We need a flat swinghandle latch for gasketed cabinet doors, the kind that pulls the door onto its seal as you close it. Our customers build outdoor and rail-side enclosures. They're tired of handles that snag people in narrow aisles and of cams that scrape the frame's paint. Right-hand version first, 20,000 a year, middle of the market on price.

Doors are 1.2 to 4 mm sheet. Folded, it can stand 10 mm off the door at most, within an area 50 wide by 105 tall. There's 65 mm free behind the door. Keep it under 350 g. It has to take our flat cams (8 mm square hole, 4 thick, M6 screw), seated 42 mm behind the door's inside face when latched, give or take 1. The cam must draw in at least 5 mm and swing a quarter turn clear. The gasket pushes back with up to 250 N, 30 mm off the axis, and nobody should need more than 60 N at the end of the handle to close it. People also open the door by the handle: 50 N every day, and 100 N on a stuck door without damage. Our lock module drops in from the front: half cylinder, 17 round and 33 tall, held by two sealed M4 screws from behind, 17 apart and 20.5 below the cylinder's axis. Its catch grips the handle 12.7 above that axis. The keyway has to be covered when the handle is folded, but you must be able to get a key in while it's locked. IP65 with the module fitted, and EN 61373 for shock and vibration.

We're a door-hardware maker with a small assembly bench and no grinding shop, so nothing can need matching or hand fitting. Installers must be able to fit and remove it with a hand key, without dropping screws into a live cabinet.

---

### What the cam and the hand ask for

I size for a 300 N gasket load, a fifth over the brief. At 30 mm off the axis it also tilts the shaft with 300 × 30 = 9 N m. I give the cam 6 mm of travel, so that play doesn't eat into the 5 mm.

The handle has to be lifted before it can turn. At a 40° lift, a lever reaching 68.5 mm from the axis has an arm of 68.5 × cos 40° = 52 mm. With 60 N that allows 3.1 N m for closing.

A pull on the door is the hard case for the handle, because its hinges must fit inside 10 mm of height.

### Choices that set the layout

| Question | Option | Result |
|---|---|---|
| Key access while locked | Cylinder above the handle | 91.5 + 33 = 124.5 mm tall, over 105 |
| | Sliding cover in the lever | a 17 mm opening in a 24 mm lever leaves 3.5 mm each side, and adds a loose piece |
| | **Lever that flips on a locked head** | chosen; costs a second hinge and a bolt |
| Drawing the door in | Ramp under a turning cam | at 30 mm radius it drags 47 mm over the paint under load, and our cams are flat |
| | Even helix, 6 mm in 150° | 26° lead; the gasket drives the handle back |
| | **Track with a flat, a blend and a helix** | chosen; holds itself when shut |
| Handle turn | 90° pull + 90° swing | about 56° lead; a pin between track and guide jams near 57° at friction 0.3 |
| | **150° pull + 90° swing** | chosen; 34° lead |
| Water barrier | Seal at the front hood | the lock opening lies below the hood, outside that seal |
| | **Closed cap behind the door** | chosen; one foam line, one O-ring, three screw seals |

### Pulling first, swinging after

A 3 mm pin through the shaft passes through two tracks in a rotating cam sleeve and two L-shaped slots in a fixed guide sleeve. While the pin is in the lengthwise legs, the shaft can only slide. In the cross legs it can only turn. The cam therefore leaves the frame before it swings.

The track is flat for 15°, blends over 50°, then climbs at 6/(150 − 15 − 25) = 0.055 mm per degree. At the mean radius of 4.6 mm that is a 34° lead. With friction of 0.15 the last 26° or so hold themselves. The steep part works while the gasket is still soft.

The gasket load runs from pin to cam sleeve to the guide sleeve's floor: 300 N on 22 mm² is 14 MPa. An M4 set screw with a 2.5 mm dog point holds the guide sleeve in the cap, at 300/4.9 = 61 MPa shear. If someone slams the door with the cam out, the cam sleeve moves forward 0.15 mm and its collar lands on the cap, which spares the O-ring.

The shaft is 9.85 mm in a 10 mm bore, with a 6.95 mm stem in the cam sleeve to share the tilt. If the stem's tip is the front support, the stem sees about 150 MPa at its step.

### A flat handle with two hinges

The 9 mm height is a 3.6 mm finger gap plus a 5.4 mm lever. The head lifts 40° on a hub; the lever flips 112° on the head to uncover the keyway.

A spring bolt with a 45° tooth ties lever to head. Its 16 N acts 13.1 mm from the lever pin, so about 3.5 N at the tip opens it, before friction. The hub's detent lets the head go at an estimated 2 to 3 N, so an unlocked handle lifts as one piece. When a lock holds the head, the lever flips alone.

Folded, the bolt's tail can enter a window in the hub. Lifted, a round shield on the hub leaves it only 0.2 mm, and the handle is rigid. A 50 N pull then puts up to 50 × 59.5/13.1 = 227 N on that tail, without friction.

The folded lever lies between the hood's flanks, which keep it from turning.

### Any door from 1.2 to 4 mm

The hood sits in front, the cap behind, and three M3 screws clamp the door between them through a cut-out of about 26 × 76 mm, widened to 32 mm at the lock. Each screw has 5 mm of thread at the end of a thin neck. All 5 mm engage over the whole door range, and when undone the thread stays on the door's side of the cap's own tapped hole, so the screws are captive.

The drive passes through a sliding spline. On a 4 mm door 3.3 mm still engages, 2.8 mm of it past the lead-in. One of six teeth is missing, so the handle can't be fitted in a wrong position.

The lower screw stands over the cut-out. At 0.7 N m it pulls about 1,170 N into a bridge 2.2 mm thick, drafted to 1.7, and 13.5 mm deep, 12.7 at the middle under the keel's well. Over a 26 mm span that is about 150 MPa, before counting the boss and floor that stiffen it; zinc yields near 220, but under a lasting preload it creeps far below that, so the clamping isn't shown to last. Before release the creep must be worked out for a hot cabinet, and the torque lowered or the bridge thickened to suit.

### Pieces and how they are made

| Piece | Material | Process and what it asks |
|---|---|---|
| Dish, lever | zinc | die cast, powder coated; 1° draft or more, cored backs, room for coating |
| Hub | stainless 17-4 PH | metal injection moulded, passivated; journal and groove turned, so 0.6 mm stock on diameter |
| Head | stainless 17-4 PH | metal injection moulded, powder coated; 1° draft or more, room for coating |
| Cap | zinc | die cast, passivated, pocket painted; 2 mm walls, no undercuts |
| Guide sleeve | 42CrMo4 | metal injection moulded, hardened, zinc plated; slots draw sideways |
| Cam sleeve, bolt | stainless 420 | metal injection moulded, hardened, passivated |
| Shaft | 11SMnPb30 | turned, square milled, zinc plated |
| Plunger | acetal | injection moulded |
| Scratch guard | PA6 | injection moulded |
| Foam seal | polyurethane foam | dispensed into the cap's groove |
| Springs | spring steel; stainless 301 for the two in the weather | coiled |

Milling two curved tracks into every sleeve would be slow at 20,000 a year; moulding gives them without grinding. Casting suits the three large shapes for the same reason.

Bought: hinge and follower pins, O-ring 10 × 1.5, flanged plastic bush, circlip, set screw, necked screws with bonded seals, and the cam screw.

### Building it on the bench

1. Cartridge: spring and shaft into the cam sleeve, follower pin through, guide sleeve over, O-ring on.
2. Detent spring and plunger into the hub.
3. Scratch guard onto the head; head pinned to the hub; bolt spring, bolt and lever in, then the lever pin, which also keeps the bolt in.
4. Bush into the dish, handle through it, circlip on.
5. Foam on the cap; cap and dish joined by the screws with their seals.
6. Cartridge in from the rear, set screw, cam screw.

The installer undoes three screws with a 2 mm key and puts the halves on from both sides, then fits the cam with its screw and a 4 mm key.

### Against the brief

- **Folded height 10 mm:** met, 9.
- **Area 50 × 105 mm:** met, 45 (the cap's flange at the lock) × 91.5.
- **Depth 65 mm:** met, about 55.8 to the cam screw's head with the shaft out.
- **Mass 350 g:** met, about 316.
- **Cam seat 42 ± 1 mm:** met, 42.5. **Draw-in 5 mm:** met, 6. **Quarter-turn swing:** met, 90°.
- **Doors 1.2 to 4 mm:** met, with 3.3 mm of spline engaged on the thickest. On the thinnest, a sleeve pushed forward meets the hub 0.05 mm before its collar lands; the hub's end play of 0.2 mm takes that up.
- **60 N to close:** to be tested. I estimate up to 2.9 N m at 300 N, which is 56 N.
- **50 N pull:** to be tested; estimated 150 MPa in the hub's shield. The lever's zinc rim sees about 95 MPa each time, over zinc's long-life fatigue strength of some 50. The number of openings has to be set and the rim sized for it, then the pull repeated that often.
- **100 N on a stuck door:** to be tested. That stress doubles to 300 MPa if friction carries nothing, and the corners of the head's yoke reach about 220; in zinc both pieces would yield. Hub and head are therefore moulded in stainless 17-4 PH, which yields above 600 MPa but costs more. The lever stays zinc: 100 N at 44 mm is 4.4 N m, and on a section modulus of about 23 mm³ that makes 190 MPa in its rim, close to yield. Before release a lifted handle must be pulled with 100 N.
- **Lock module, and key access while locked:** met. The screw points are 17 mm apart and 20.5 below the cylinder's axis, the catch edge 12.7 above it; the pocket reaches 26.5 below, where the cylinder needs 33 − 8.5 = 24.5. Folded, the 24 mm lever covers the keyway; flipped, it frees it.
- **IP65:** to be tested. The O-ring is squeezed (1.5 − 1.15)/1.5 = 23%, the foam 38%.
- **EN 61373:** to be tested. The detent should hold about twice what 5 g asks.
- **No grinding or matching:** nothing has to be ground in-house. Fitting without matching isn't shown: the moulded guide sleeve has 0.1 mm of play in the cast cap, and both tolerances must be summed against it.
- **Hand key and captive screws:** met for the three cap screws. The cam screw has a hexagon socket for a 4 mm key, as a hexagon head would need a 10 mm spanner, and a locking patch. Captive is missed for it: it is loose until it is in its thread, and dropped, it could short a live cabinet. Before release it must be held on the cam by a clip, whose shape has to be worked out from the outlines of our cams and tried on a mounted door; the clip adds a part.
- **Price:** not costed, so still open; the five moulded steel pieces need quotes at 20,000 a year first.

The model doesn't have the cam screw's clip yet.

Other trade-offs: prying the flipped lever with 100 N while locked brings one corner of the head to an estimated 190 MPa, under a third of its yield. The handle needs 240° of turn, with clear space about 54 mm around its axis.

design.py (build123d, millimetres) builds the pieces and their assembly, and ends with product, the parts list, where each made piece names the folder of its shop programs. Its other words: bodies: what moves as one, the first standing still; joins: how the copies of a body hold; joints: a tree, each at 0 in the pose drawn; after: joints that move first; holds_by: the pair that keeps a setting, or hand, or load; flexible: thin and springy; stops: copies that meet at the end of a range; followers: pushed along until they touch; springs: their two ends; order: each copy with the way it comes from, and how far; show: about six seconds of the product at work; stands: false if it is held, hung or bolted down; mounted: what a wall, door or bench holds; pushed: stays until it is moved on; part_of: the larger machine; yearly: how many are made in a year; spec: the ratings, loads, sizes and flows of such a product; turn: leaves its place by turning; tools: tool points with their payload. Part 1 of 2:

FILE: design.py
"""Flat swinghandle with compression, right-hand. Lock module and cam are sold apart.

Pieces are drawn with X across, Y up and Z into the door, from the shaft's axis at the door's face.
"""
from math import atan2, cos, degrees, radians, sin, tan

from build123d import *


DRAFT, CORE_DRAFT, WALL, RIB = 1, 2, 2, 1.6
EDGE_R, SMALL_R, CORE_R, BREAK, GAP = 0.8, 0.5, 0.4, 0.3, 0.4
HEIGHT, CROWN_R = 9, 50  # hood and handle share one crowned face
STROKE, SWING, PULL = 6, 90, 150  # the shaft's travel; degrees of the handle that swing the cam and that pull it
DWELL, EASE = 15, 50  # degrees of the track that are flat, and that blend into its helix
LIFT, FLIP = 40, 112  # degrees of the head on the hub and of the lever on the head
PIN_D, LEVER_PIN_D, HINGE_PIN_L, FOLLOWER_L = 3, 2.5, 24, 14
PRESS, RUN = -0.02, 0.1  # holes, over the size of their pins
CLIP_T, CLIP_GROOVE = 1, 1.1

# Dish
HOOD_W, HOOD_TOP, HOOD_END, HOOD_R, HOOD_CORNER, RIM = 37.5, 23, -19, 39, 7.5, 2
CREST_W, CREST_TOP, CREST_R, CREST_CORNER, CREST_BLEND = 31, 16, 23, 4, 2
BOWL_D, CHANNEL_W, CHANNEL_BLEND = 28.5, 25.2, 2
BOWL_KNEE, BOWL_NECK, CHANNEL_FLOOR, WELL_W = -4, 22.6, -1.2, 12.6
BROW_END, BROW_DEPTH, BROW_CORNER = 12, 4, 10  # hollow behind the hood's top
SPIGOT_W, SPIGOT_L, SPIGOT_CORNER = 25.7, 5.5, 3  # pilots the cap, through a cut-out 26 wide in a door of 1.2 to 4
BUSH_BORE, BUSH_D, BUSH_L, BUSH_FLANGE, BUSH_T, BEARING_OD = 14, 16, 8, 22, 1, 21  # flanged plain bearing

# Three captive screws; each thread runs free between cap and boss, on the thinnest door too
SCREW_D, SCREW_THREAD, SCREW_NECK, TAP_DRILL, WASHER_T = 3, 5, 2.2, 2.5, 1
SCREW_AT, SCREW_L, BOSS_END, LOW_SCREW_Y, LOW_SCREW_L, LOW_BOSS_END = 9.3, 16, 10.5, -15.6, 40, 13.5
BOSS_D, TAP_DEPTH, DRILL_DEPTH, BRIDGE_T = 6, 8.6, 9.4, 2.2

# Lever and head
LEVER_W, LEVER_TOP, LEVER_END, LEVER_BACK = 24, -6, -68.5, -3.6
KNUCKLE_R, TIP_R, TIP_L, TIP_BACK = 1.5, 3, 1.5, -4.5
TONGUE_W, TONGUE_END, TONGUE_R, FORK_END = 11.6, -20.2, 1.5, -20.8
HEAD_CENTRE, SHOULDER, HEAD_BACK = -1.4, -5.2, -5
HEAD_PIN_Z, LEVER_PIN_Y, LEVER_PIN_Z = -4.5, -9, -5.8
TRAY_TOP, TRAY_END, TRAY_FLOOR, TRAY_CORNER = -24.5, -63.5, -6.3, 3  # the lever's cored back
BEVEL_W, BEVEL_H, BEVEL_END = 1, 0.5, -12  # behind the fork's knuckles
THIN_FROM, EYE_TOP, EYE_END, EYE_BACK, HOLLOW_FLOOR = 6, 1, -10.5, -1.7, -7.5  # the head's back
YOKE_D, YOKE_BACK_D, YOKE_RAMP = 22.8, 21.5, 30  # ties the keel to the eyes, behind the fork's knuckles and inside the bowl
KEEL_W, KEEL_TOP, KEEL_END, KEEL_BACK, KEEL_R = 11.2, -4.5, -22.8, 0.1, 3  # ends 12.7 short of the lock's axis, to clear the key
LIP_TOP, LIP_BACK, LIP_LEAD = HOOD_END - GAP, 2.2, 0.8  # for the lock module's catch
GUARD_Y, GUARD_L, GUARD_T, WING_BACK = -15, 7.4, 0.7, CHANNEL_FLOOR - BREAK  # scratch guard on the keel
PIP_D, PIP_H, PIP_Z, KNUCKLE_ROOM = 1.5, 0.5, -2.7, 8  # its two pips, and its hollow round the lever's pin

# Bolt between head and lever
TUNNEL_W, TUNNEL_FRONT, TUNNEL_BACK, TUNNEL_R, TUNNEL_END = 8.2, -7.6, -0.8, 2, -11.5
BOLT_Z, BOLT_D, BOLT_SEAT, TAIL_Z, TAIL_D, TAIL_L, TAIL_END, WINDOW_D = -3.6, 3.5, -18, -3.1, 2.4, 1.9, -5.4, 2.8
TOOTH_TIP, TOOTH_Z, TOOTH_H, BOLT_OUT, BOLT_IN = -22.1, -5.4, 1.8, 0.15, 1.4  # flanks of 45 degrees; travel each way
BOLT_SPRING_D, BOLT_WIRE = 5.3, 0.7

# Hub and detent
COLLAR_D, COLLAR_FACE, COLLAR_BACK, HUB_END = 19, 2, 4, 15.4
JOURNAL_D, JOURNAL_STOCK, HUB_GROOVE_D, HUB_GROOVE_Z = BUSH_BORE - 0.05, 0.6, 13.4, COLLAR_BACK + BUSH_L + 0.1
LUG_OUT, LUG_R, LUG_FOOT, LUG_LEAN, SHIELD_R, SHIELD_TOP, SHIELD_TILT = 8, 2.6, 3.3, 6, 5.2, -6.8, 4
HEEL_W, HEEL_R, HEEL_ARM, HEEL_AT, HEEL_FLAT, HEEL_TOE = 6.6, 1.3, 4.6, 30, 42, -2.5
RIDGE_Y, RIDGE_H, RIDGE_R, RIDGE_FLANK = 1, 1.2, 0.9, 40  # the heel lies on one flank folded, on the other lifted
PLUNGER_W, PLUNGER_H, PLUNGER_R, PLUNGER_L, PLUNGER_T, DETENT_FLOOR = 8.4, 8.2, 2.4, 5.6, 0.8, 8.4
DETENT_SPRING_D, DETENT_WIRE = 6.4, 0.9
SPLINE_D, SPLINE_ROOT, SPLINE_W, SOCKET_FLOOR = 9.8, 7.6, 2.2, 9.2  # deep enough to take up the door's thickness

# Cap and seal
CAP_FACE, CAP_STEP, BULGE_END, CAP_BACK = 2.5, 19, 37.5, 46  # drawn as on a door 2.5 thick, with the foam free
CAP_W, CAP_TOP, BLOCK_TOP, CAP_END, CAP_CORNER = 30, 15, -10.4, -64, 3
LOCK_Y, BULGE, BULGE_L, BULGE_DRAFT = -35.5, 4, 35, 2.5  # room for the module of a size 40 half cylinder
FLANGE, FLANGE_T, FLANGE_CORNER = 3.5, 2.1, 5
FLANGE_ROOT = 4.7  # the flange thickens toward the wall, behind the foam's groove
BEAD_AT, BEAD_W, BEAD_H, BEAD_CORNER = 0.7, 4, 1.2, 2.7
BEAD_ROOT = 1.95  # the foam is squeezed 38% when the cap's face meets the door
BARREL_D, BARREL_END, FLUTE_R, WEB_W, RELIEF_D = 22, 37.5, 4.5, 12.8, 23.6
CAP_FLOOR, BORE_D, WEB_CORE_END, SCREW_GUIDE = 16.9, 15, 32, 39
NECK_D, CORD, GLAND_D, GLAND_Z, GLAND_MOUTH, GLAND_LEAD = 10, 1.5, 12.3, 17.8, 13.1, 0.7  # O-ring on the cam sleeve's neck, in front of the track
KEY_W, KEY_D, KEY_L = 4, 18, 2.5  # two keys of the guide sleeve
GRUB_D, GRUB_L, GRUB_Z, GRUB_RIB_R, DOG_D, DOG_L, DOG_X = 4, 8, 33.5, 2.5, 2.5, 2, 5.7  # set screw that keeps the guide sleeve in
LOCK_SCREW_X, LOCK_SCREW_Y, LOCK_HOLE, SKIN = 8.5, -56, 4.5, 0.6  # knock-outs for the lock module's two sealed M4 screws

# Compression cartridge
RING_D, RING_T, NOSE_D, NOSE_END, TIP_D, GUIDE_END = 21.6, 1, 17, 40.5, 14, 42
GUIDE_FRONT, GUIDE_D, GUIDE_BORE, GUIDE_FLOOR, FINE_DRAFT = 21, BORE_D - RUN, 11.55, 31.7, 0.3
FOLLOWER_Z, SLOT_W, SLOT_CORNER, RETURN_FLANK = 22.6, 3.2, 1.4, 55
CAM_FRONT, CAM_NECK, CAM_BODY, CAM_D, CAM_BORE, CAM_BORE_Z = 10.6, 16.9, 20, 11.4, 7.1, 19.7
THRUST_D, THRUST_PLAY = 14.2, 0.15  # the cam sleeve's collar, and its room to the cap in front and the guide sleeve behind
SPRING_SEAT, SPRING_BORE, SHAFT_SPRING_D, SHAFT_WIRE = 11.6, 5.8, 5.4, 0.6
SHAFT_FRONT, STEM_D, STEM_END = 20, 6.95, 32
SQUARE, SQUARE_D = 8, 10  # the trade's 8 mm square for the cam
SHAFT_D, CAM_SEAT, SHAFT_END = SQUARE_D - 0.15, 45, 48.8  # play enough for the stem to share the cam's tilting load
CAM_SCREW_D, CAM_SCREW_L, CAM_TAP_DRILL, CAM_TAP_DEPTH, CAM_DRILL_DEPTH = 6, 10, 5, 11.5, 13.5

AXIS_HEIGHT = -LEVER_END
BEARING_END = COLLAR_BACK + BUSH_L - BUSH_T
WELL_FLOOR = KEEL_BACK + GUARD_T
NOSE = Vector(HEEL_ARM * sin(radians(HEEL_AT)), HEAD_PIN_Z + HEEL_ARM * cos(radians(HEEL_AT)))
PLUNGER_Z = NOSE.Y + HEEL_R / cos(radians(RIDGE_FLANK)) - (NOSE.X - RIDGE_Y) * tan(radians(RIDGE_FLANK)) + RIDGE_H
DETENT_SPRING_L = DETENT_FLOOR - PLUNGER_Z - PLUNGER_T
BOLT_SPRING_L = TUNNEL_END - BOLT_SEAT
SHAFT_SPRING_L = SHAFT_FRONT - SPRING_SEAT
THRUST_FACE, THRUST_BACK = CAM_BODY + THRUST_PLAY, GUIDE_FRONT - THRUST_PLAY
SHUT = 90 - PULL  # where the pin lies in the cam sleeve when the latch is shut
GRUB_END = DOG_X + GRUB_L
SCREWS = [(side * SCREW_AT, SCREW_AT) for side in (-1, 1)]
BOSSES = [*[(x, y, BOSS_END) for x, y in SCREWS], (0, LOW_SCREW_Y, LOW_BOSS_END)]
SEATS = [*[(x, y, CAP_STEP, CAP_FLOOR) for x, y in SCREWS], (0, LOW_SCREW_Y, CAP_BACK, SCREW_GUIDE)]
UP = (Align.CENTER, Align.CENTER, Align.MIN)
DOWN = (Align.CENTER, Align.CENTER, Align.MAX)
HANG = (Align.CENTER, Align.MAX)


def at(z):
    return Plane.XY.offset(z)


def slope(length, angle=DRAFT):
    return length * tan(radians(angle))


def crown():
    """All that lies behind the crowned front."""
    with BuildPart(Plane.XZ) as body:
        with Locations((0, CROWN_R - HEIGHT)):
            Cylinder(CROWN_R, 4 * CROWN_R)
    return body.part


def crown_edges(piece):
    """The edges of a piece's crowned face."""
    return piece.faces().filter_by(GeomType.CYLINDER).filter_by(lambda f: f.radius and abs(f.radius - CROWN_R) < 0.01).sort_by(SortBy.AREA)[-1].edges()


def spline(start, end, play=0):
    """Six teeth less one, so that the handle goes into the cap in one way only; drafted toward its start."""
    with BuildPart() as body:
        for z in (start, end):
            grow = 2 * (play - slope(CAM_NECK - z, DRAFT / 2))
            with BuildSketch(at(z)):
                with PolarLocations(0, 5, angular_range=300):
                    Rectangle(SPLINE_D, SPLINE_W + grow, align=(Align.MIN, Align.CENTER))
                Circle((SPLINE_ROOT + grow) / 2)
                Circle((SPLINE_D + grow) / 2, mode=Mode.INTERSECT)
        loft(ruled=True)
    return body.part


def turned(profile):
    """A solid of revolution about Z from (diameter, z) corners."""
    with BuildPart() as body:
        with BuildSketch(Plane.XZ):
            Polygon(*[(d / 2, z) for d, z in profile], align=None)
        revolve(axis=Axis.Z)
    return body.part


def drilled(d, mouth, depth):
    """A blind hole from the rear, with the drill's point."""
    return turned([(0, mouth), (0, mouth - depth - slope(d / 2, 31)), (d, mouth - depth), (d, mouth)])


def rounded_end(core, end):
    """A core with the edges of its front (0) or rear (-1) face rounded."""
    return core.fillet(CORE_R, core.faces().sort_by(Axis.Z)[end].edges())


def cross_hole(d, y, z):
    with BuildPart(Plane.YZ) as hole:
        with Locations((y, z)):
            Cylinder(d / 2, 2 * LEVER_W)
    return hole.part


def hood_outline(z, inset, width, top, radius, corner):
    half, end, top, radius = width / 2 - inset, HOOD_END + slope(-z), top - inset, radius - inset
    spring = top - radius + (radius**2 - half**2) ** 0.5
    with BuildSketch() as outline:
        with BuildLine():
            Polyline((-half, spring), (-half, end), (half, end), (half, spring))
            ThreePointArc((half, spring), (0, top), (-half, spring))
        make_face()
        fillet(outline.vertices().group_by(Axis.Y)[-1], corner - inset)
    return at(z) * outline.sketch


def hood(wall=0):
    """Rim and bevel of the hood, or the room inside them."""
    base, crest = (HOOD_W, HOOD_TOP, HOOD_R, HOOD_CORNER), (CREST_W, CREST_TOP, CREST_R, CREST_CORNER)
    with BuildPart() as body:
        loft([hood_outline(0, wall, *base), hood_outline(wall / 3 - RIM, wall + slope(RIM, CORE_DRAFT), *base), hood_outline(wall / 3 - HEIGHT - GAP, wall, *crest)], ruled=True)
    return body.part


def make_dish(cast=False):
    with BuildPart() as brow:
        add(hood(RIB))
        with BuildSketch(at(-BROW_DEPTH)):
            with Locations((0, BROW_END)):
                Rectangle(HOOD_W, HOOD_TOP, align=(Align.CENTER, Align.MIN))
            RectangleRounded(BOWL_D + 2 * RIB, BOWL_D + 2 * RIB, BROW_CORNER, mode=Mode.SUBTRACT)
        extrude(amount=BROW_DEPTH, taper=-CORE_DRAFT, mode=Mode.INTERSECT)
    with BuildPart() as dish:
        add(hood())
        add(crown(), mode=Mode.INTERSECT)
        fillet(crown_edges(dish).sort_by(Axis.Y)[1:], CREST_BLEND)
        # Bowl and channel: the flanks keep the folded lever from turning
        with BuildSketch(at(-HEIGHT)) as recess:
            Circle(BOWL_D / 2)
            Rectangle(CHANNEL_W, 2 * -HOOD_END, align=HANG)
            fillet(recess.vertices().group_by(Axis.Y)[1], CHANNEL_BLEND)
        extrude(amount=HEIGHT + BOWL_KNEE, taper=DRAFT, mode=Mode.SUBTRACT)
        fillet((crown_edges(dish) & dish.edges(Select.LAST)).sort_by(Axis.Y)[2:], SMALL_R)
        knee = 2 * slope(HEIGHT + BOWL_KNEE)
        with BuildSketch(at(BOWL_KNEE)):
            Rectangle(CHANNEL_W - knee, 2 * -HOOD_END, align=HANG)
        extrude(amount=CHANNEL_FLOOR - BOWL_KNEE, taper=CORE_DRAFT, mode=Mode.SUBTRACT)
        add(brow.part, mode=Mode.SUBTRACT)
        # Spigot in the door's cut-out, bearing and screw bosses
        with BuildSketch():
            RectangleRounded(SPIGOT_W, SPIGOT_W, SPIGOT_CORNER)
        extrude(amount=SPIGOT_L, taper=DRAFT)
        with BuildSketch():
            Rectangle(WELL_W + 2 * WALL, -HOOD_END, align=HANG)
        extrude(amount=WELL_FLOOR + WALL, taper=DRAFT)
        with BuildSketch(at(SPIGOT_L)):
            Circle(BEARING_OD / 2)
        extrude(amount=BEARING_END - SPIGOT_L, taper=DRAFT)
        fillet(dish.edges(Select.LAST).sort_by(Axis.Z)[0], SMALL_R)
        for x, y, end in BOSSES:
            with BuildSketch(at(end)), Locations((x, y)):
                Circle(BOSS_D / 2)
            extrude(amount=WELL_FLOOR - end, taper=-DRAFT)
        # A bridge carries the lower screw's pull across the cut-out, into two cheeks that lengthen the spigot
        with BuildSketch():
            Rectangle(SPIGOT_W, -HOOD_END, align=HANG)
            Rectangle(SPIGOT_W - 2 * WALL, -HOOD_END, align=HANG, mode=Mode.SUBTRACT)
        extrude(amount=SPIGOT_L, taper=DRAFT)
        with BuildSketch(), Locations((0, HOOD_END + BRIDGE_T)):
            Rectangle(SPIGOT_W, BRIDGE_T, align=HANG)
        extrude(amount=LOW_BOSS_END, taper=DRAFT)
        # Room for the head's top to dive, the hub's collar and the head's keel, whose scratch guard lands on the well's floor
        seat, floor = COLLAR_D + 2 * GAP, COLLAR_BACK + BREAK
        bowl = turned([(0, BOWL_KNEE), (BOWL_D - knee, BOWL_KNEE), (BOWL_NECK, 0), (seat + BREAK, COLLAR_FACE), (seat, floor), (0, floor)])
        add(rounded_end(bowl, -1), mode=Mode.SUBTRACT)
        with BuildSketch(at(WELL_FLOOR)):
            Rectangle(WELL_W, 2 * -HOOD_END, align=HANG)
        extrude(amount=BOWL_KNEE - WELL_FLOOR, taper=-CORE_DRAFT, mode=Mode.SUBTRACT)
        if not cast:
            Cylinder(BUSH_D / 2, BEARING_END, align=UP, mode=Mode.SUBTRACT)
            with Locations(*BOSSES):
                add(drilled(TAP_DRILL, 0, DRILL_DEPTH), mode=Mode.SUBTRACT)
                Cylinder(SCREW_D / 2, TAP_DEPTH, align=DOWN, mode=Mode.SUBTRACT)
    return dish.part


def finger_notch(width):
    """The step behind the lever's tip."""
    with BuildPart() as notch:
        with BuildSketch(Plane.YZ):
            Polygon((2 * LEVER_END, TIP_BACK), (LEVER_END + TIP_L, TIP_BACK), (LEVER_END + 2 * TIP_L, LEVER_BACK), (2 * LEVER_END, LEVER_BACK), align=None)
        extrude(amount=width / 2, both=True)
    return notch.part


def knuckle_bevels():
    """Keep the fork's outer corners off the hood while the scratch guard rides on it."""
    side, low = LEVER_W / 2, LEVER_BACK - BEVEL_H
    with BuildPart() as bevels:
        with BuildSketch(Plane.XZ):
            Polygon((side - BEVEL_W, LEVER_BACK), (side, low), (2 * LEVER_W, low), (2 * LEVER_W, LEVER_BACK), align=None)
            mirror(about=Plane.YZ)
        extrude(amount=-BEVEL_END)
    return bevels.part


def lever_groove():
    """A V for the bolt's tooth, drawn out through the fork."""
    lip = TOOTH_Z + FORK_END - TOOTH_TIP
    with BuildPart() as groove:
        with BuildSketch(Plane.YZ):
            Polygon((FORK_END - TOOTH_H, lip - TOOTH_H), (FORK_END, lip - 2 * TOOTH_H), (LEVER_W, lip - 2 * TOOTH_H), (LEVER_W, lip), (FORK_END, lip), align=None)
        extrude(amount=TUNNEL_W / 2 + RUN, both=True)
    return groove.part


def make_lever(cast=False):
    with BuildPart() as lever:
        with BuildSketch(at(LEVER_BACK)), Locations((0, LEVER_TOP)):
            Rectangle(LEVER_W, LEVER_TOP - LEVER_END, align=HANG)
        extrude(amount=-HEIGHT, taper=DRAFT)
        add(crown(), mode=Mode.INTERSECT)
        fillet(crown_edges(lever).sort_by(Axis.Y)[0], TIP_R)
        fillet(crown_edges(lever).sort_by(Axis.Y)[-1], KNUCKLE_R)
        fillet(lever.edges().filter_by(lambda e: abs(e.center().X) > LEVER_W / 2 - 1 and e.center().Z < LEVER_BACK - BREAK), EDGE_R)
        # Fork
        with BuildSketch(at(LEVER_BACK)):
            RectangleRounded(TONGUE_W + 2 * GAP, -FORK_END, TONGUE_R + GAP, align=HANG)
        extrude(amount=-HEIGHT, taper=-DRAFT, mode=Mode.SUBTRACT)
        fillet(crown_edges(lever).sort_by_distance((0, TONGUE_END, -HEIGHT))[0], SMALL_R)
        add(finger_notch(2 * LEVER_W), mode=Mode.SUBTRACT)
        add(knuckle_bevels(), mode=Mode.SUBTRACT)
        # Cored back and the bolt's groove
        with BuildSketch(at(LEVER_BACK)), Locations((0, TRAY_TOP)):
            RectangleRounded(LEVER_W - 2 * RIB, TRAY_TOP - TRAY_END, TRAY_CORNER, align=HANG)
        add(rounded_end(extrude(amount=TRAY_FLOOR - LEVER_BACK, taper=2 * CORE_DRAFT, mode=Mode.PRIVATE), 0), mode=Mode.SUBTRACT)
        add(lever_groove(), mode=Mode.SUBTRACT)
        if not cast:  # tight on the spring pin, so that the lever stays where it is put
            add(cross_hole(LEVER_PIN_D, LEVER_PIN_Y, LEVER_PIN_Z), mode=Mode.SUBTRACT)
    return lever.part


def behind_head(width):
    """All that lies behind the head's back: a thin top, an eye for the pin, and the tongue."""
    far = 3 * LEVER_W
    with BuildPart() as room:
        with BuildSketch(Plane.YZ):
            Polygon((far, HEAD_BACK), (THIN_FROM, HEAD_BACK), (EYE_TOP, EYE_BACK), (EYE_END, EYE_BACK), (TUNNEL_END, LEVER_BACK), (-far, LEVER_BACK), (-far, far), (far, far), align=None)
        extrude(amount=width / 2, both=True)
    return room.part


def bolt_tunnel(play=0):
    """Room for the bolt and its spring, drawn out of the tongue's end."""
    with BuildPart() as tunnel:
        with BuildSketch(Plane.XZ.offset(-TUNNEL_END)), Locations((0, TUNNEL_BACK - play)):
            RectangleRounded(TUNNEL_W - 2 * play, TUNNEL_BACK - TUNNEL_FRONT - 2 * play, TUNNEL_R - play, align=HANG)
        extrude(amount=2 * LEVER_W, taper=-DRAFT)
        with BuildSketch(Plane.XZ.offset(-KEEL_TOP)), Locations((0, BOLT_Z)):
            Circle(BOLT_D / 2 + RUN)
        extrude(amount=KEEL_TOP - TUNNEL_END, taper=-DRAFT)
    return tunnel.part


def keel(back):
    """Closes the tunnel behind the head's tongue; the lever lies on its end."""
    with BuildPart() as body:
        with BuildSketch(at(LEVER_BACK)), Locations((0, KEEL_TOP)):
            Rectangle(KEEL_W, KEEL_TOP - KEEL_END, align=HANG)
        extrude(amount=back - LEVER_BACK, taper=DRAFT)
        fillet(body.edges().filter_by(Axis.Y).group_by(Axis.Z)[-1], KEEL_R)
    return body.part

def make_head(cast=False):
    with BuildPart() as heel:  # rides over the plunger's ridge
        with BuildSketch(Plane.YZ) as side_view:
            spread = (90 + HEEL_FLAT - CORE_DRAFT) / 2
            tip = NOSE + Vector(HEEL_R / cos(radians(spread)), 0).rotate(Axis.Z, CORE_DRAFT + spread)
            knee, foot = Vector(HEEL_TOE, tip.Y - slope(tip.X - HEEL_TOE, HEEL_FLAT)), HOLLOW_FLOOR - GAP
            Polygon(tip, knee, (knee.X - slope(knee.Y - foot, CORE_DRAFT), foot), (tip.X + slope(tip.Y - foot, CORE_DRAFT), foot), align=None)
            fillet(side_view.vertices().sort_by(Axis.Y)[-2], WALL)
            fillet(side_view.vertices().sort_by(Axis.Y)[-1], HEEL_R)
        extrude(amount=HEEL_W, both=True)
        with BuildSketch(at(foot)):
            Rectangle(HEEL_W, LEVER_W)
        extrude(amount=HEIGHT, taper=DRAFT, mode=Mode.INTERSECT)
    with BuildPart() as lip:  # the lock module's catch rides over its lead-in and drops into the tunnel's mouth
        add(keel(LIP_BACK))
        land = LIP_BACK - LIP_LEAD
        with BuildSketch(Plane.YZ):
            Polygon((KEEL_END, land), (KEEL_END + LIP_LEAD, LIP_BACK), (KEEL_END, LIP_BACK), align=None)
            Polygon((LIP_TOP + slope(land - LEVER_BACK), LEVER_BACK), (0, LEVER_BACK), (0, LIP_BACK), (LIP_TOP - LIP_LEAD, LIP_BACK), (LIP_TOP, land), align=None)
        extrude(amount=KEEL_W, both=True, mode=Mode.SUBTRACT)
    with BuildPart() as head:
        with BuildSketch(at(EYE_BACK)) as outline:
            with BuildLine():
                half = Polyline((LEVER_W / 2, HEAD_CENTRE), (LEVER_W / 2, SHOULDER), (TONGUE_W / 2, SHOULDER), (TONGUE_W / 2, TONGUE_END))
                Line(half @ 1, (-TONGUE_W / 2, TONGUE_END))
                mirror(half, Plane.YZ)
                CenterArc((0, HEAD_CENTRE), LEVER_W / 2, 0, 180)
            make_face()
            fillet(outline.vertices().group_by(Axis.Y)[1], EDGE_R)
            fillet(outline.vertices().group_by(Axis.Y)[0], TONGUE_R)
        extrude(amount=-HEIGHT, taper=DRAFT)
        add(crown(), mode=Mode.INTERSECT)
        fillet(crown_edges(head), SMALL_R)
        add(behind_head(2 * LEVER_W), mode=Mode.SUBTRACT)
        add([keel(KEEL_BACK), lip.part])
        with BuildPart() as yoke:  # carries the pull on the door from the keel round the hub's lugs to the eyes
            with Locations(at(KEEL_BACK)):
                Cylinder(LEVER_W, KEEL_BACK - EYE_BACK, align=DOWN)
            extrude(outline.sketch, amount=-HEIGHT, taper=DRAFT)
            fillet(yoke.edges(Select.LAST).group_by(Axis.Z)[-1], CORE_R)
            add(turned([(0, LEVER_BACK), (YOKE_D, LEVER_BACK), (YOKE_D, EYE_BACK), (YOKE_BACK_D, KEEL_BACK), (0, KEEL_BACK)]), mode=Mode.INTERSECT)
            split(bisect_by=Plane((0, EYE_TOP, EYE_BACK), z_dir=(0, -1, -slope(1, YOKE_RAMP))))
        # Hollow for the hub's lugs and shield
        with BuildSketch(at(HOLLOW_FLOOR)) as hollow:
            with Locations((0, HEAD_CENTRE)):
                Circle(LEVER_W / 2 - WALL)
            with Locations((0, -LUG_FOOT - RUN)):
                Rectangle(2 * LUG_OUT + GAP, LEVER_W, align=(Align.CENTER, Align.MIN), mode=Mode.INTERSECT)
            with Locations((0, RIDGE_Y)):
                Circle(RIDGE_Y + SHIELD_R + BREAK)
            fillet(hollow.vertices(), EDGE_R)
        add(rounded_end(extrude(amount=HEIGHT, taper=-CORE_DRAFT, mode=Mode.PRIVATE), 0), mode=Mode.SUBTRACT)
        add(heel.part)
        add(bolt_tunnel(), mode=Mode.SUBTRACT)
        if not cast:
            add(cross_hole(PIN_D + PRESS, 0, HEAD_PIN_Z), mode=Mode.SUBTRACT)
            add(cross_hole(LEVER_PIN_D, LEVER_PIN_Y, LEVER_PIN_Z), mode=Mode.SUBTRACT)
            add(cross_hole(PIP_D + RUN, GUARD_Y, PIP_Z), mode=Mode.SUBTRACT)
    return head.part


def make_scratch_guard():
    # Snaps over the keel, with a wing behind each arm of the lever's fork: a handle that is pressed in as it turns rides on it
    front, pip = LEVER_BACK + RUN, KEEL_W / 2 - PIP_H
    with BuildPart() as guard:
        with BuildSketch(Plane.XZ.offset(-GUARD_Y)):
            with Locations((0, WELL_FLOOR)):
                RectangleRounded(KEEL_W + 2 * GUARD_T, HEIGHT, KEEL_R + GUARD_T, align=HANG)
            with Locations((0, WING_BACK)):
                RectangleRounded(LEVER_W, HEIGHT, SMALL_R, align=HANG)
            with Locations((0, KEEL_BACK)):
                RectangleRounded(KEEL_W, HEIGHT, KEEL_R, align=HANG, mode=Mode.SUBTRACT)
            with Locations((0, front)):
                Rectangle(2 * LEVER_W, HEIGHT, align=HANG, mode=Mode.SUBTRACT)
        extrude(amount=GUARD_L / 2, both=True, taper=DRAFT / 2)
        add(cross_hole(KNUCKLE_ROOM, LEVER_PIN_Y, LEVER_PIN_Z), mode=Mode.SUBTRACT)
        with Locations(*[Plane((side * pip, GUARD_Y, PIP_Z), z_dir=(side, 0, 0)) for side in (-1, 1)]):
            Cylinder(PIP_D / 2, PIP_H + BREAK, align=UP)
    return guard.part


def make_bolt():
    # Its tooth holds the lever on the head. It can give way only while the handle is folded and its tail faces the hub's window
    root, front, floor = TOOTH_TIP + TOOTH_H, TOOTH_Z - BREAK, LEVER_PIN_Z + LEVER_PIN_D / 2 + RUN
    with BuildPart() as bolt:
        with BuildSketch(Plane.YZ):
            Polygon((TOOTH_TIP, TOOTH_Z), (TOOTH_TIP, front), (root, front - TOOTH_H), (BOLT_SEAT, front - TOOTH_H), (BOLT_SEAT, 0), (root, 0), (root, TOOTH_Z + TOOTH_H), align=None)
        extrude(amount=TUNNEL_W / 2, both=True, taper=DRAFT / 2)
        add(bolt_tunnel(2 * RUN), mode=Mode.INTERSECT)
        with Locations(Plane((0, 0, BOLT_Z), z_dir=(0, 1, 0))):
            add(turned([(0, root), (BOLT_D, root), (BOLT_D, TAIL_END - TAIL_L), (0, TAIL_END - TAIL_L)]))
        # The tail's end is hollow about the head's pin, to bear on the round of the shield
        with Locations(Plane((0, TAIL_END - TAIL_L, TAIL_Z), z_dir=(0, 1, 0))):
            Cylinder(TAIL_D / 2, 2 * TAIL_L, align=UP)
        add(cross_hole(-2 * TAIL_END, 0, HEAD_PIN_Z), mode=Mode.SUBTRACT)
        # The lever's pin lies in a notch and limits the travel
        with BuildSketch(Plane.YZ), Locations((LEVER_PIN_Y + (BOLT_OUT - BOLT_IN) / 2, floor)):
            RectangleRounded(LEVER_PIN_D + BOLT_OUT + BOLT_IN, 2 * LEVER_PIN_D, EDGE_R, align=HANG)
        extrude(amount=BOLT_D, both=True, mode=Mode.SUBTRACT)
    return bolt.part


def make_hub(cast=False):
    # Carries the head's pin in two lugs and drives the cam sleeve's spline
    groove = HUB_GROOVE_Z + CLIP_GROOVE
    journal = [(JOURNAL_D, COLLAR_BACK), (JOURNAL_D, HUB_GROOVE_Z), (HUB_GROOVE_D, HUB_GROOVE_Z), (HUB_GROOVE_D, groove),
               (JOURNAL_D, groove), (JOURNAL_D, HUB_END - BREAK), (JOURNAL_D - 2 * BREAK, HUB_END)]
    if cast:
        journal = [(JOURNAL_D + JOURNAL_STOCK + 2 * slope(HUB_END - z), z) for z in (COLLAR_BACK, HUB_END)]
    with BuildPart() as shield:  # round about the head's pin: the bolt's tail runs over it as the handle lifts
        with BuildSketch(Plane.XZ):
            with BuildLine():
                arc = CenterArc((RIDGE_Y, HEAD_PIN_Z), SHIELD_R, -DRAFT, DRAFT - 90)
                Polyline(arc @ 1, (0, HEAD_PIN_Z), (0, COLLAR_FACE), (RIDGE_Y + SHIELD_R + slope(COLLAR_FACE - HEAD_PIN_Z), COLLAR_FACE), arc @ 0)
            make_face()
        revolve(axis=Axis.Z, revolution_arc=-180)
        split(bisect_by=at(SHIELD_TOP).rotated((SHIELD_TILT, 0, 0)))  # highest where the tail bears
    with BuildPart() as hub:
        with BuildSketch(Plane.YZ):
            with BuildLine():
                eye = CenterArc((0, HEAD_PIN_Z), LUG_R, 180 + LUG_LEAN, 180 - 2 * LUG_LEAN)
                Polyline(eye @ 1, (LUG_FOOT, COLLAR_FACE), (-LUG_FOOT, COLLAR_FACE), eye @ 0)
            make_face()
        extrude(amount=COLLAR_D, both=True)
        with BuildSketch(at(COLLAR_FACE)):
            Rectangle(2 * LUG_OUT, COLLAR_D)
        extrude(amount=-2 * HEIGHT, taper=DRAFT, mode=Mode.INTERSECT)
        with Locations((0, RIDGE_Y)):
            add(shield.part)
        add(turned([(0, COLLAR_FACE), (COLLAR_D, COLLAR_FACE), (COLLAR_D, COLLAR_BACK), *journal, (0, HUB_END)]))
        with BuildSketch(at(DETENT_FLOOR)), Locations((0, RIDGE_Y)):
            RectangleRounded(PLUNGER_W + 2 * RUN, PLUNGER_H + 2 * RUN, PLUNGER_R + RUN)
        add(rounded_end(extrude(amount=-2 * HEIGHT, taper=-DRAFT, mode=Mode.PRIVATE), -1), mode=Mode.SUBTRACT)
        add(spline(SOCKET_FLOOR, HUB_END, RUN), mode=Mode.SUBTRACT)
        if not cast:
            add(cross_hole(PIN_D + RUN, 0, HEAD_PIN_Z), mode=Mode.SUBTRACT)
            with Locations(Plane((0, 0, TAIL_Z), z_dir=(0, -1, 0))):
                Cylinder(WINDOW_D / 2, COLLAR_D, align=UP, mode=Mode.SUBTRACT)
    return hub.part


def make_plunger():
    # A cup over the detent spring, with a ridge across its face
    base = RIDGE_H / tan(radians(RIDGE_FLANK))
    with BuildPart() as plunger:
        with BuildSketch(at(PLUNGER_L)):
            RectangleRounded(PLUNGER_W, PLUNGER_H, PLUNGER_R)
        extrude(amount=-PLUNGER_L, taper=-DRAFT)
        chamfer(plunger.faces().sort_by(Axis.Z)[-1].edges(), BREAK)  # clears the fillet at the pocket's floor
        with BuildSketch(Plane.YZ) as ridge:
            Polygon((-base, 0), (0, -RIDGE_H), (base, 0), align=None)
            fillet(ridge.vertices().sort_by(Axis.Y)[0], RIDGE_R)
        extrude(amount=PLUNGER_W / 2 - GAP, both=True)
        with BuildSketch(at(PLUNGER_T)):
            Circle(DETENT_SPRING_D / 2 + RUN)
        extrude(amount=PLUNGER_L, taper=-DRAFT, mode=Mode.SUBTRACT)
    return plunger.part


def cap_outline(z, grow, top=CAP_TOP, corner=CAP_CORNER, share=1):
    """The cap's drafted outline at depth z, grown by so much all round, with that share of its bulges."""
    grow -= slope(z - CAP_FACE)
    side, rise = CAP_W / 2 + grow, share * (BULGE - slope(z - CAP_FACE, BULGE_DRAFT))
    with BuildSketch() as outline:
        with Locations((0, top + grow)):
            RectangleRounded(2 * side, top - CAP_END + 2 * grow, corner, align=HANG)
        if share:
            with BuildLine():
                lower = TangentArc((side, LOCK_Y - BULGE_L / 2), (side + 0.4 * rise, LOCK_Y - 0.3 * BULGE_L), tangent=(0, 1))
                crest = TangentArc(lower @ 1, (side + 0.4 * rise, LOCK_Y + 0.3 * BULGE_L), tangent=lower % 1)
                upper = TangentArc(crest @ 1, (side, LOCK_Y + BULGE_L / 2), tangent=crest % 1)
                Line(upper @ 1, (-side, LOCK_Y + BULGE_L / 2))
                Line(lower @ 0, (-side, LOCK_Y - BULGE_L / 2))
                mirror([lower, crest, upper], Plane.YZ)
            make_face()
    return at(z) * outline.sketch


def cap_body(wall, step):
    """The stepped box with its bulges, or the room inside it."""
    corner, end = CAP_CORNER - 0.75 * wall, BULGE_END - wall
    with BuildPart() as body:
        add(rounded_end(loft([cap_outline(z, -wall, CAP_TOP, corner, 0) for z in (CAP_FACE, step)], ruled=True, mode=Mode.PRIVATE), -1))
        loft([cap_outline(z, -wall, BLOCK_TOP, corner, share) for z, share in ((CAP_FACE, 1), (end - SMALL_R, 1), (end, 0.8))], ruled=True)
        loft([cap_outline(z, -wall, BLOCK_TOP, corner, 0) for z in (end, CAP_BACK - wall)], ruled=True)
    return rounded_end(body.part, -1)


def make_foam_seal():
    inner, outer = (Vector(CAP_W / 2 + BEAD_AT + side * BEAD_W / 2, CAP_FACE) for side in (-1, 1))
    with BuildPart() as seal:
        with BuildSketch(Plane.XZ):
            with BuildLine():
                SagittaArc(outer, inner, BEAD_H)
                SagittaArc(inner, outer, BEAD_ROOT)
            make_face()
        sweep(path=cap_outline(CAP_FACE, BEAD_AT, corner=BEAD_CORNER).wire())
    return seal.part


def sleeve_seat(play, front):
    """The drafted outside of the guide sleeve's tube with its two keys, grown by so much all round."""
    with BuildPart() as seat:
        with BuildSketch(at(BARREL_END)):
            Circle(GUIDE_D / 2 + play)
        extrude(amount=front - BARREL_END, taper=DRAFT / 2)
        with BuildSketch(at(BARREL_END)):
            RectangleRounded(KEY_W + 2 * play, KEY_D + 2 * play, EDGE_R)
        extrude(amount=-KEY_L - 4 * play, taper=DRAFT)
    return seat.part


def make_cap(cast=False):
    with BuildPart() as pocket:  # a boss in it guides the lower screw
        add(cap_body(WALL, CAP_FLOOR))
        with BuildSketch(at(SCREW_GUIDE)), Locations((0, LOW_SCREW_Y + BOSS_D / 2)):
            SlotOverall(2 * BOSS_D, BOSS_D, rotation=90)
        extrude(amount=CAP_BACK - SCREW_GUIDE, taper=-CORE_DRAFT, mode=Mode.SUBTRACT)
    with BuildPart() as cap:
        rim = [cap_outline(z, FLANGE, corner=FLANGE_CORNER) for z in (CAP_FACE, CAP_FACE + FLANGE_T)]
        loft([*rim, cap_outline(CAP_FACE + FLANGE_ROOT, -BREAK)], ruled=True)
        fillet(cap.edges().filter_by_position(Axis.Z, CAP_FACE + FLANGE_T - RUN, CAP_FACE + FLANGE_T + RUN), EDGE_R)
        add(cap_body(0, CAP_STEP))
        fillet(cap.edges().sort_by_distance((0, BLOCK_TOP, CAP_STEP))[0], CORE_R)
        # Barrel on its web, fluted for the screws; the box behind it is relieved for the cam's hub
        with BuildSketch(at(BARREL_END)):
            Circle(BARREL_D / 2)
            Rectangle(WEB_W, RELIEF_D / 2, align=HANG)
            RectangleRounded(GRUB_END, 2 * GRUB_D, GRUB_RIB_R, align=(Align.MIN, Align.CENTER))  # rib for the set screw
            with Locations(*SCREWS):
                Circle(FLUTE_R, mode=Mode.SUBTRACT)
        extrude(amount=CAP_STEP - BARREL_END, taper=-DRAFT)
        fillet(cap.edges(Select.LAST).filter_by(lambda e: e.length > WEB_W + 1 and e.center().Z > CAP_STEP + 1).sort_by_distance((0, -BARREL_D, CAP_STEP))[:2], SMALL_R)
        add(turned([(0, BARREL_END), (RELIEF_D - GAP, BARREL_END), (RELIEF_D, CAP_BACK), (0, CAP_BACK)]), mode=Mode.SUBTRACT)
        add(pocket.part, mode=Mode.SUBTRACT)
        add(make_foam_seal(), mode=Mode.SUBTRACT)
        # Hollow of the web, seat of the guide sleeve, whose floor stops the cam sleeve, the O-ring's gland with its lead-in, knock-outs
        with BuildSketch(at(CAP_FLOOR)), Locations((0, -BORE_D / 2 - WALL)):
            RectangleRounded(WEB_W - 2 * RIB, 3 * WALL, EDGE_R, align=HANG)
        extrude(amount=WEB_CORE_END - CAP_FLOOR, taper=CORE_DRAFT, mode=Mode.SUBTRACT)
        with Locations((RUN / 2, 0)):  # off centre by its play, which the set screw takes up
            add(sleeve_seat(RUN / 2, CAM_BODY), mode=Mode.SUBTRACT)
        add(turned([(0, CAP_FLOOR), (NECK_D + GAP, CAP_FLOOR), (NECK_D + GAP, GLAND_Z), (GLAND_D, GLAND_Z), (GLAND_D, CAM_BODY - GLAND_LEAD), (GLAND_MOUTH, CAM_BODY), (0, CAM_BODY)]), mode=Mode.SUBTRACT)
        with Locations((0, LOCK_SCREW_Y, CAP_BACK)), GridLocations(2 * LOCK_SCREW_X, 0, 2, 1):
            Cylinder(LOCK_HOLE / 2, WALL - SKIN, align=DOWN, mode=Mode.SUBTRACT)
        if not cast:  # tapped, to keep the necked screws captive and for the set screw
            for x, y, seat, inside in SEATS:
                with Locations((x, y, inside)):
                    Cylinder(SCREW_D / 2, seat - inside, align=UP, mode=Mode.SUBTRACT)
            with Locations(Plane((0, 0, GRUB_Z), z_dir=(1, 0, 0))):
                Cylinder(GRUB_D / 2, CAP_W, align=UP, mode=Mode.SUBTRACT)
    return cap.part


def guide_slot():
    """L-shaped, drawn out toward +X: an open leg to pull along, and a leg to swing in."""
    with BuildPart() as slot:
        with BuildSketch(Plane.YZ.offset(-PIN_D / 2)) as legs:
            with Locations((SLOT_W / 2, FOLLOWER_Z + STROKE + SLOT_W / 2)):
                Rectangle(SLOT_W, 2 * STROKE, align=Align.MAX)
                Rectangle(GUIDE_D, SLOT_W, align=Align.MAX)
            fillet(legs.vertices().sort_by_distance((SLOT_W, GUIDE_END))[0], PIN_D / 2)
            fillet(legs.vertices().sort_by_distance((-SLOT_W / 2, FOLLOWER_Z + STROKE - SLOT_W / 2))[0], SLOT_CORNER)
        extrude(amount=2 * GUIDE_D)
    return slot.part


def dog_hole():
    with BuildPart(Plane((DOG_X, 0, GRUB_Z), z_dir=(1, 0, 0))) as hole:
        Cylinder(DOG_D / 2 + RUN, 2 * GUIDE_D, align=UP)
    return hole.part


def guide_core():
    """The guide sleeve's drafted bores for the cam sleeve and the shaft."""
    cam, shaft = 2 * slope(GUIDE_FLOOR - GUIDE_FRONT, FINE_DRAFT), 2 * slope(GUIDE_END - GUIDE_FLOOR, FINE_DRAFT)
    return turned([(0, GUIDE_FRONT), (GUIDE_BORE + cam, GUIDE_FRONT), (GUIDE_BORE, GUIDE_FLOOR), (SQUARE_D + shaft, GUIDE_FLOOR), (SQUARE_D, GUIDE_END), (0, GUIDE_END)])


def make_guide_sleeve():
    """Its ring and nose stand behind the barrel. The follower pin lies along X when the latch is shut."""
    ring = BARREL_END + RING_T
    with BuildPart() as guide:
        add(turned([(0, BARREL_END), (RING_D, BARREL_END), (RING_D, ring), (NOSE_D + 2 * SMALL_R, ring), (NOSE_D, ring + SMALL_R), (NOSE_D, NOSE_END - BREAK),
                    (NOSE_D - 2 * BREAK, NOSE_END), (TIP_D, NOSE_END), (TIP_D, GUIDE_END - BREAK), (TIP_D - 2 * BREAK, GUIDE_END), (0, GUIDE_END)]))
        # Keyed tube with its bores, slots and the set screw's hole
        add(sleeve_seat(0, GUIDE_FRONT))
        add(guide_core(), mode=Mode.SUBTRACT)
        with PolarLocations(0, 2):
            add(guide_slot(), mode=Mode.SUBTRACT)
            add(dog_hole(), mode=Mode.SUBTRACT)
    return guide.part


def flank(r, angle):
    """Where the pin touches the track at radius r, so many degrees from shut: a flat, a parabola, then a helix."""
    run, rate = max(angle - DWELL, 0), STROKE / (PULL - DWELL - EASE / 2)
    eased = min(run, EASE)
    travel, lean = rate * (run - eased + eased**2 / (2 * EASE)), atan2(degrees(rate) * eased / EASE, r)
    return Vector(r, -PIN_D / 2 * sin(lean), FOLLOWER_Z + travel + PIN_D / 2 * cos(lean)).rotate(Axis.Z, SHUT + angle)

def cam_slot():
    """Its rear flank pulls the pin in; its front flank pushes it out. The shut end draws along the pin as it lies when shut, the rest toward +Y."""
    half, front, low = SLOT_W / 2, FOLLOWER_Z + PIN_D / 2 - SLOT_W, FOLLOWER_Z + STROKE + BREAK / 2
    radii = (CAM_BORE / 2 - GAP, (CAM_BORE + CAM_D) / 4, CAM_D / 2 + GAP)
    track = Face.make_surface_from_array_of_points([[flank(r, angle) for r in radii] for angle in range(DWELL - 5, PULL + 20, 5)], tol=0.002)
    with BuildPart() as flat:
        with BuildSketch(Plane.YZ):
            SlotCenterPoint((SLOT_W, front + half), (0, front + half), SLOT_W)
        extrude(amount=CAM_D)
        split(bisect_by=Plane.XZ.rotated((0, 0, DWELL)))
    with BuildPart() as slot:
        with BuildSketch(Plane.XZ):
            end, top = Vector(0, low) + Vector(0, -half).rotate(Axis.Z, -RETURN_FLANK), low + half * sin(radians(45))
            Polygon(end, (end.X + slope(end.Y - front, 90 - RETURN_FLANK), front), (CAM_D, front), (CAM_D, top), (0, top), align=None)
        extrude(amount=-CAM_D)
        with BuildSketch(at(front)):
            Polygon((0, 0), Vector(CAM_D, 0).rotate(Axis.Z, SHUT + DWELL), (CAM_D, 0), align=None)
        extrude(amount=STROKE)
        extrude(track, GUIDE_FLOOR - front, dir=(0, 0, 1), mode=Mode.SUBTRACT)
        add(flat.part, rotation=(0, 0, SHUT))
        with BuildSketch(Plane.XZ), Locations((0, low)):
            Circle(half)
        extrude(amount=-CAM_D)
    return slot.part


def cam_core():
    """The cam sleeve's drafted bores for the shaft and its spring."""
    spring, shaft = 2 * slope(CAM_BORE_Z - SPRING_SEAT), 2 * slope(GUIDE_FLOOR - CAM_BORE_Z, DRAFT / 2)
    return turned([(0, SPRING_SEAT), (SPRING_BORE - spring, SPRING_SEAT), (SPRING_BORE, CAM_BORE_Z), (CAM_BORE, CAM_BORE_Z), (CAM_BORE + shaft, GUIDE_FLOOR), (0, GUIDE_FLOOR)])


def make_cam_sleeve():
    # Drive plug and cam sleeve in one, shut in by the guide sleeve's floor; pushed forward, its collar lands on the cap and spares the O-ring
    with BuildPart() as cam:
        add(spline(CAM_FRONT, CAM_NECK), rotation=(0, 0, SHUT))
        add(turned([(0, CAM_FRONT), (SPLINE_ROOT + GAP, CAM_FRONT), (NECK_D, CAM_FRONT + SMALL_R), (NECK_D, CAM_NECK), (0, CAM_NECK)]), mode=Mode.INTERSECT)
        add(turned([(0, CAM_NECK), (NECK_D, CAM_NECK), (NECK_D, CAM_BODY), (CAM_D, CAM_BODY), (CAM_D, GUIDE_FLOOR), (0, GUIDE_FLOOR)]))
        with Locations(at(THRUST_FACE)):
            Cylinder(THRUST_D / 2, THRUST_BACK - THRUST_FACE, align=UP)
        add(cam_core(), mode=Mode.SUBTRACT)
        with PolarLocations(0, 2):
            add(cam_slot(), mode=Mode.SUBTRACT)
    return cam.part


def make_shaft():
    with BuildPart() as shaft:
        add(turned([
            (0, SHAFT_FRONT), (STEM_D - 2 * BREAK, SHAFT_FRONT), (STEM_D, SHAFT_FRONT + BREAK), (STEM_D, STEM_END), (SHAFT_D, STEM_END),
            (SHAFT_D, SHAFT_END - BREAK), (SHAFT_D - 2 * BREAK, SHAFT_END), (0, SHAFT_END)]))
        with BuildSketch(at(CAM_SEAT)):  # takes a standard cam with an 8 mm square hole, 4 thick; shorter, so that the M6 screw clamps it
            Circle(SHAFT_D)
            Rectangle(SQUARE, SQUARE, mode=Mode.SUBTRACT)
        extrude(amount=SHAFT_END - CAM_SEAT, mode=Mode.SUBTRACT)
        add(drilled(CAM_TAP_DRILL, SHAFT_END, CAM_DRILL_DEPTH), mode=Mode.SUBTRACT)
        with Locations(at(SHAFT_END)):
            Cylinder(CAM_SCREW_D / 2, CAM_TAP_DEPTH, align=DOWN, mode=Mode.SUBTRACT)
        add(cross_hole(PIN_D + PRESS, 0, FOLLOWER_Z), mode=Mode.SUBTRACT)
    return shaft.part


def tube(outside, wall, length):
    with BuildPart() as body:
        Cylinder(outside / 2, length, align=UP)
        Hole(outside / 2 - wall)
    return body.part


def make_detent_spring():
    return tube(DETENT_SPRING_D, DETENT_WIRE, DETENT_SPRING_L)


def make_bolt_spring():
    return tube(BOLT_SPRING_D, BOLT_WIRE, BOLT_SPRING_L)


def make_shaft_spring():
    return tube(SHAFT_SPRING_D, SHAFT_WIRE, SHAFT_SPRING_L)


def make_cam_screw():
    # Button head with collar to ISO 7380-2; the collar covers the cam's square hole
    collar_d, collar_h, dome_d, top_d, head_h = 13.6, 1.2, 9.4, 6, 3.3
    return socket_screw([(0, -CAM_SCREW_L), (CAM_SCREW_D - 2 * BREAK, -CAM_SCREW_L), (CAM_SCREW_D, BREAK - CAM_SCREW_L), (CAM_SCREW_D, 0),
                         (collar_d, 0), (collar_d, collar_h), (dome_d, collar_h), (top_d, head_h), (0, head_h)], head_h, 2.1, key=4)


def socket_screw(profile, top, depth, key=2):
    """A turned screw with a hexagon socket for a hand key."""
    with BuildPart() as screw:
        add(turned(profile))
        with BuildSketch(at(top)):
            RegularPolygon(key / 2, 6, major_radius=False)
        extrude(amount=-depth, mode=Mode.SUBTRACT)
    return screw.part


def make_cap_screw(length):
    # Button head to ISO 7380, necked behind its thread
    head_d, head_h, rim, top_d, thread = 5.7, 1.65, 0.4, 3, SCREW_THREAD - length
    return socket_screw([(0, -length), (SCREW_D - 2 * BREAK, -length), (SCREW_D, BREAK - length), (SCREW_D, thread), (SCREW_NECK, thread), (SCREW_NECK, -WASHER_T),
                         (SCREW_D, -WASHER_T), (SCREW_D, 0), (head_d, 0), (head_d, rim), (top_d, head_h), (0, head_h)], head_h, 1.1)


def make_set_screw():
    # Dog point to ISO 4028
    return socket_screw([(0, -GRUB_L), (DOG_D, -GRUB_L), (DOG_D, DOG_L - GRUB_L), (GRUB_D, DOG_L - GRUB_L), (GRUB_D, 0), (0, 0)], 0, 2.5)


def make_circlip():
    """DIN 471: a tapering ring with two eyes."""
    back, lug, eyes_w, eyes_apart, eye_d, slit = 2.1, 3.5, 6.5, 3.7, 1.7, 1
    with BuildPart() as clip:
        with BuildSketch():
            Rectangle(eyes_w, HUB_GROOVE_D, align=HANG)
            Circle(HUB_GROOVE_D / 2 + lug, mode=Mode.INTERSECT)
            with Locations((0, back / 4)):
                Circle(HUB_GROOVE_D / 2 + 0.75 * back)
            Circle(HUB_GROOVE_D / 2, mode=Mode.SUBTRACT)
            Rectangle(slit, HUB_GROOVE_D, align=HANG, mode=Mode.SUBTRACT)
            with Locations((0, BREAK - (HUB_GROOVE_D + lug) / 2)), GridLocations(eyes_apart, 0, 2, 1):
                Circle(eye_d / 2, mode=Mode.SUBTRACT)
        extrude(amount=CLIP_T)
    return clip.part


def make_bush():
    # Sold a little over size, to press into its bore
    outside, neck = BUSH_D - 2 * PRESS, BUSH_L - BUSH_T
    return turned([(BUSH_BORE, 0), (outside, 0), (outside, neck), (BUSH_FLANGE, neck), (BUSH_FLANGE, BUSH_L), (BUSH_BORE, BUSH_L)])


def make_o_ring():
    with BuildPart() as ring:
        Torus((NECK_D + CORD) / 2, CORD / 2)
    return ring.part


def make_dowel(length):
    with BuildPart() as pin:
        Cylinder(PIN_D / 2, length, align=UP)
        chamfer(pin.edges().filter_by(GeomType.CIRCLE), BREAK)
    return pin.part


def make_lever_pin():
    # A coiled spring pin that presses out into its holes, drawn as one wall
    bore, end, outside = LEVER_PIN_D - 1, LEVER_PIN_D - BREAK, LEVER_PIN_D + RUN / 2
    return turned([(bore, 0), (end, 0), (outside, SMALL_R), (outside, HINGE_PIN_L - SMALL_R), (end, HINGE_PIN_L), (bore, HINGE_PIN_L)])


def make_seal_washer():
    # Steel ring with a rubber lip, drawn as one ring
    outside, bore = 7.5, 3.6
    return tube(outside, (outside - bore) / 2, WASHER_T)


if __name__ == "__main__":
    door = Pos(0, 0, AXIS_HEIGHT) * Plane.YZ.location
    across = Rot(0, 90, 0)
    screw, washer = make_cap_screw(SCREW_L), make_seal_washer()
    assembly = Compound(children=[
        door * make_dish(),  # Dish-1
        door * make_lever(),  # Lever-1
        door * make_head(),  # Head-1
        door * make_hub(),  # Hub-1
        door * make_cap(),  # Cap-1
        door * make_foam_seal(),  # Foam seal-1
        door * make_guide_sleeve(),  # Guide sleeve-1
        door * Rot(0, 0, -SHUT) * make_cam_sleeve(),  # Cam sleeve-1
        door * make_shaft(),  # Shaft-1
        door * Pos(0, 0, SHAFT_END) * make_cam_screw(),  # Cam screw-1
        door * Pos(-FOLLOWER_L / 2, 0, FOLLOWER_Z) * across * make_dowel(FOLLOWER_L),  # Follower pin-1
        door * Pos(0, 0, SPRING_SEAT) * make_shaft_spring(),  # Shaft spring-1
        door * Pos(0, 0, (GLAND_Z + CAM_BODY) / 2) * make_o_ring(),  # O-ring-1
        door * Pos(GRUB_END, 0, GRUB_Z) * across * make_set_screw(),  # Set screw-1
        door * Pos(0, 0, COLLAR_BACK) * make_bush(),  # Hub bush-1
        door * Pos(0, 0, HUB_GROOVE_Z) * make_circlip(),  # Hub circlip-1
        door * Pos(0, RIDGE_Y, PLUNGER_Z) * make_plunger(),  # Plunger-1
        door * Pos(0, RIDGE_Y, PLUNGER_Z + PLUNGER_T) * make_detent_spring(),  # Detent spring-1
        door * make_bolt(),  # Bolt-1
        door * Pos(0, TUNNEL_END, BOLT_Z) * Rot(90, 0, 0) * make_bolt_spring(),  # Bolt spring-1
        door * make_scratch_guard(),  # Scratch guard-1
        door * Pos(-HINGE_PIN_L / 2, 0, HEAD_PIN_Z) * across * make_dowel(HINGE_PIN_L),  # Head pin-1
        door * Pos(-HINGE_PIN_L / 2, LEVER_PIN_Y, LEVER_PIN_Z) * across * make_lever_pin(),  # Lever pin-1
        *[door * Pos(x, y, z) * washer for x, y, z, _ in SEATS],  # Seal washer
        *[door * Pos(x, y, CAP_STEP + WASHER_T) * screw for x, y in SCREWS],  # Cap screw
        door * Pos(0, LOW_SCREW_Y, CAP_BACK + WASHER_T) * make_cap_screw(LOW_SCREW_L),  # Long cap screw-1
    ])


def spot(y, z):
    """A place in the latch's middle plane, in the product's frame."""
    return [z, 0, AXIS_HEIGHT + y]


def made(folder, material, finish, **more):
    return {"folder": folder, "material": material, "finish": finish, **more}


def thread(male, d, pitch, x, y, start, end):
    return {"male": male, "d": d, "pitch": pitch, "from": [x, y, start], "to": [x, y, end]}


def captive(length, grams):
    return {"bought": f"captive hexagon socket button screw M{SCREW_D}x{length}, thread {SCREW_THREAD} long with locking patch, neck {SCREW_NECK}",
            "material": "steel", "finish": "zinc steel", "grams": grams, "threads": [thread(True, SCREW_D, 0.5, 0, 0, SCREW_THREAD - length, -length)]}


def put(name, way, travel):
    return {"put": [name], "from": way, "travel": travel}


FRONT, REAR, SIDE, FAR_SIDE, BELOW = [-1, 0, 0], [1, 0, 0], [0, -1, 0], [0, 1, 0], [0, 0, -1]
BLACK = "#3c3c3c paint"
GASKET_LOAD, CAM_ARM = 300, 30  # the frame's push on the cam, and how far off the axis it acts
CAP_SCREWS = ["Cap screw-1", "Cap screw-2", "Long cap screw-1"]

product = {
    "name": "Flat compression swinghandle",
    "yearly": 20000,
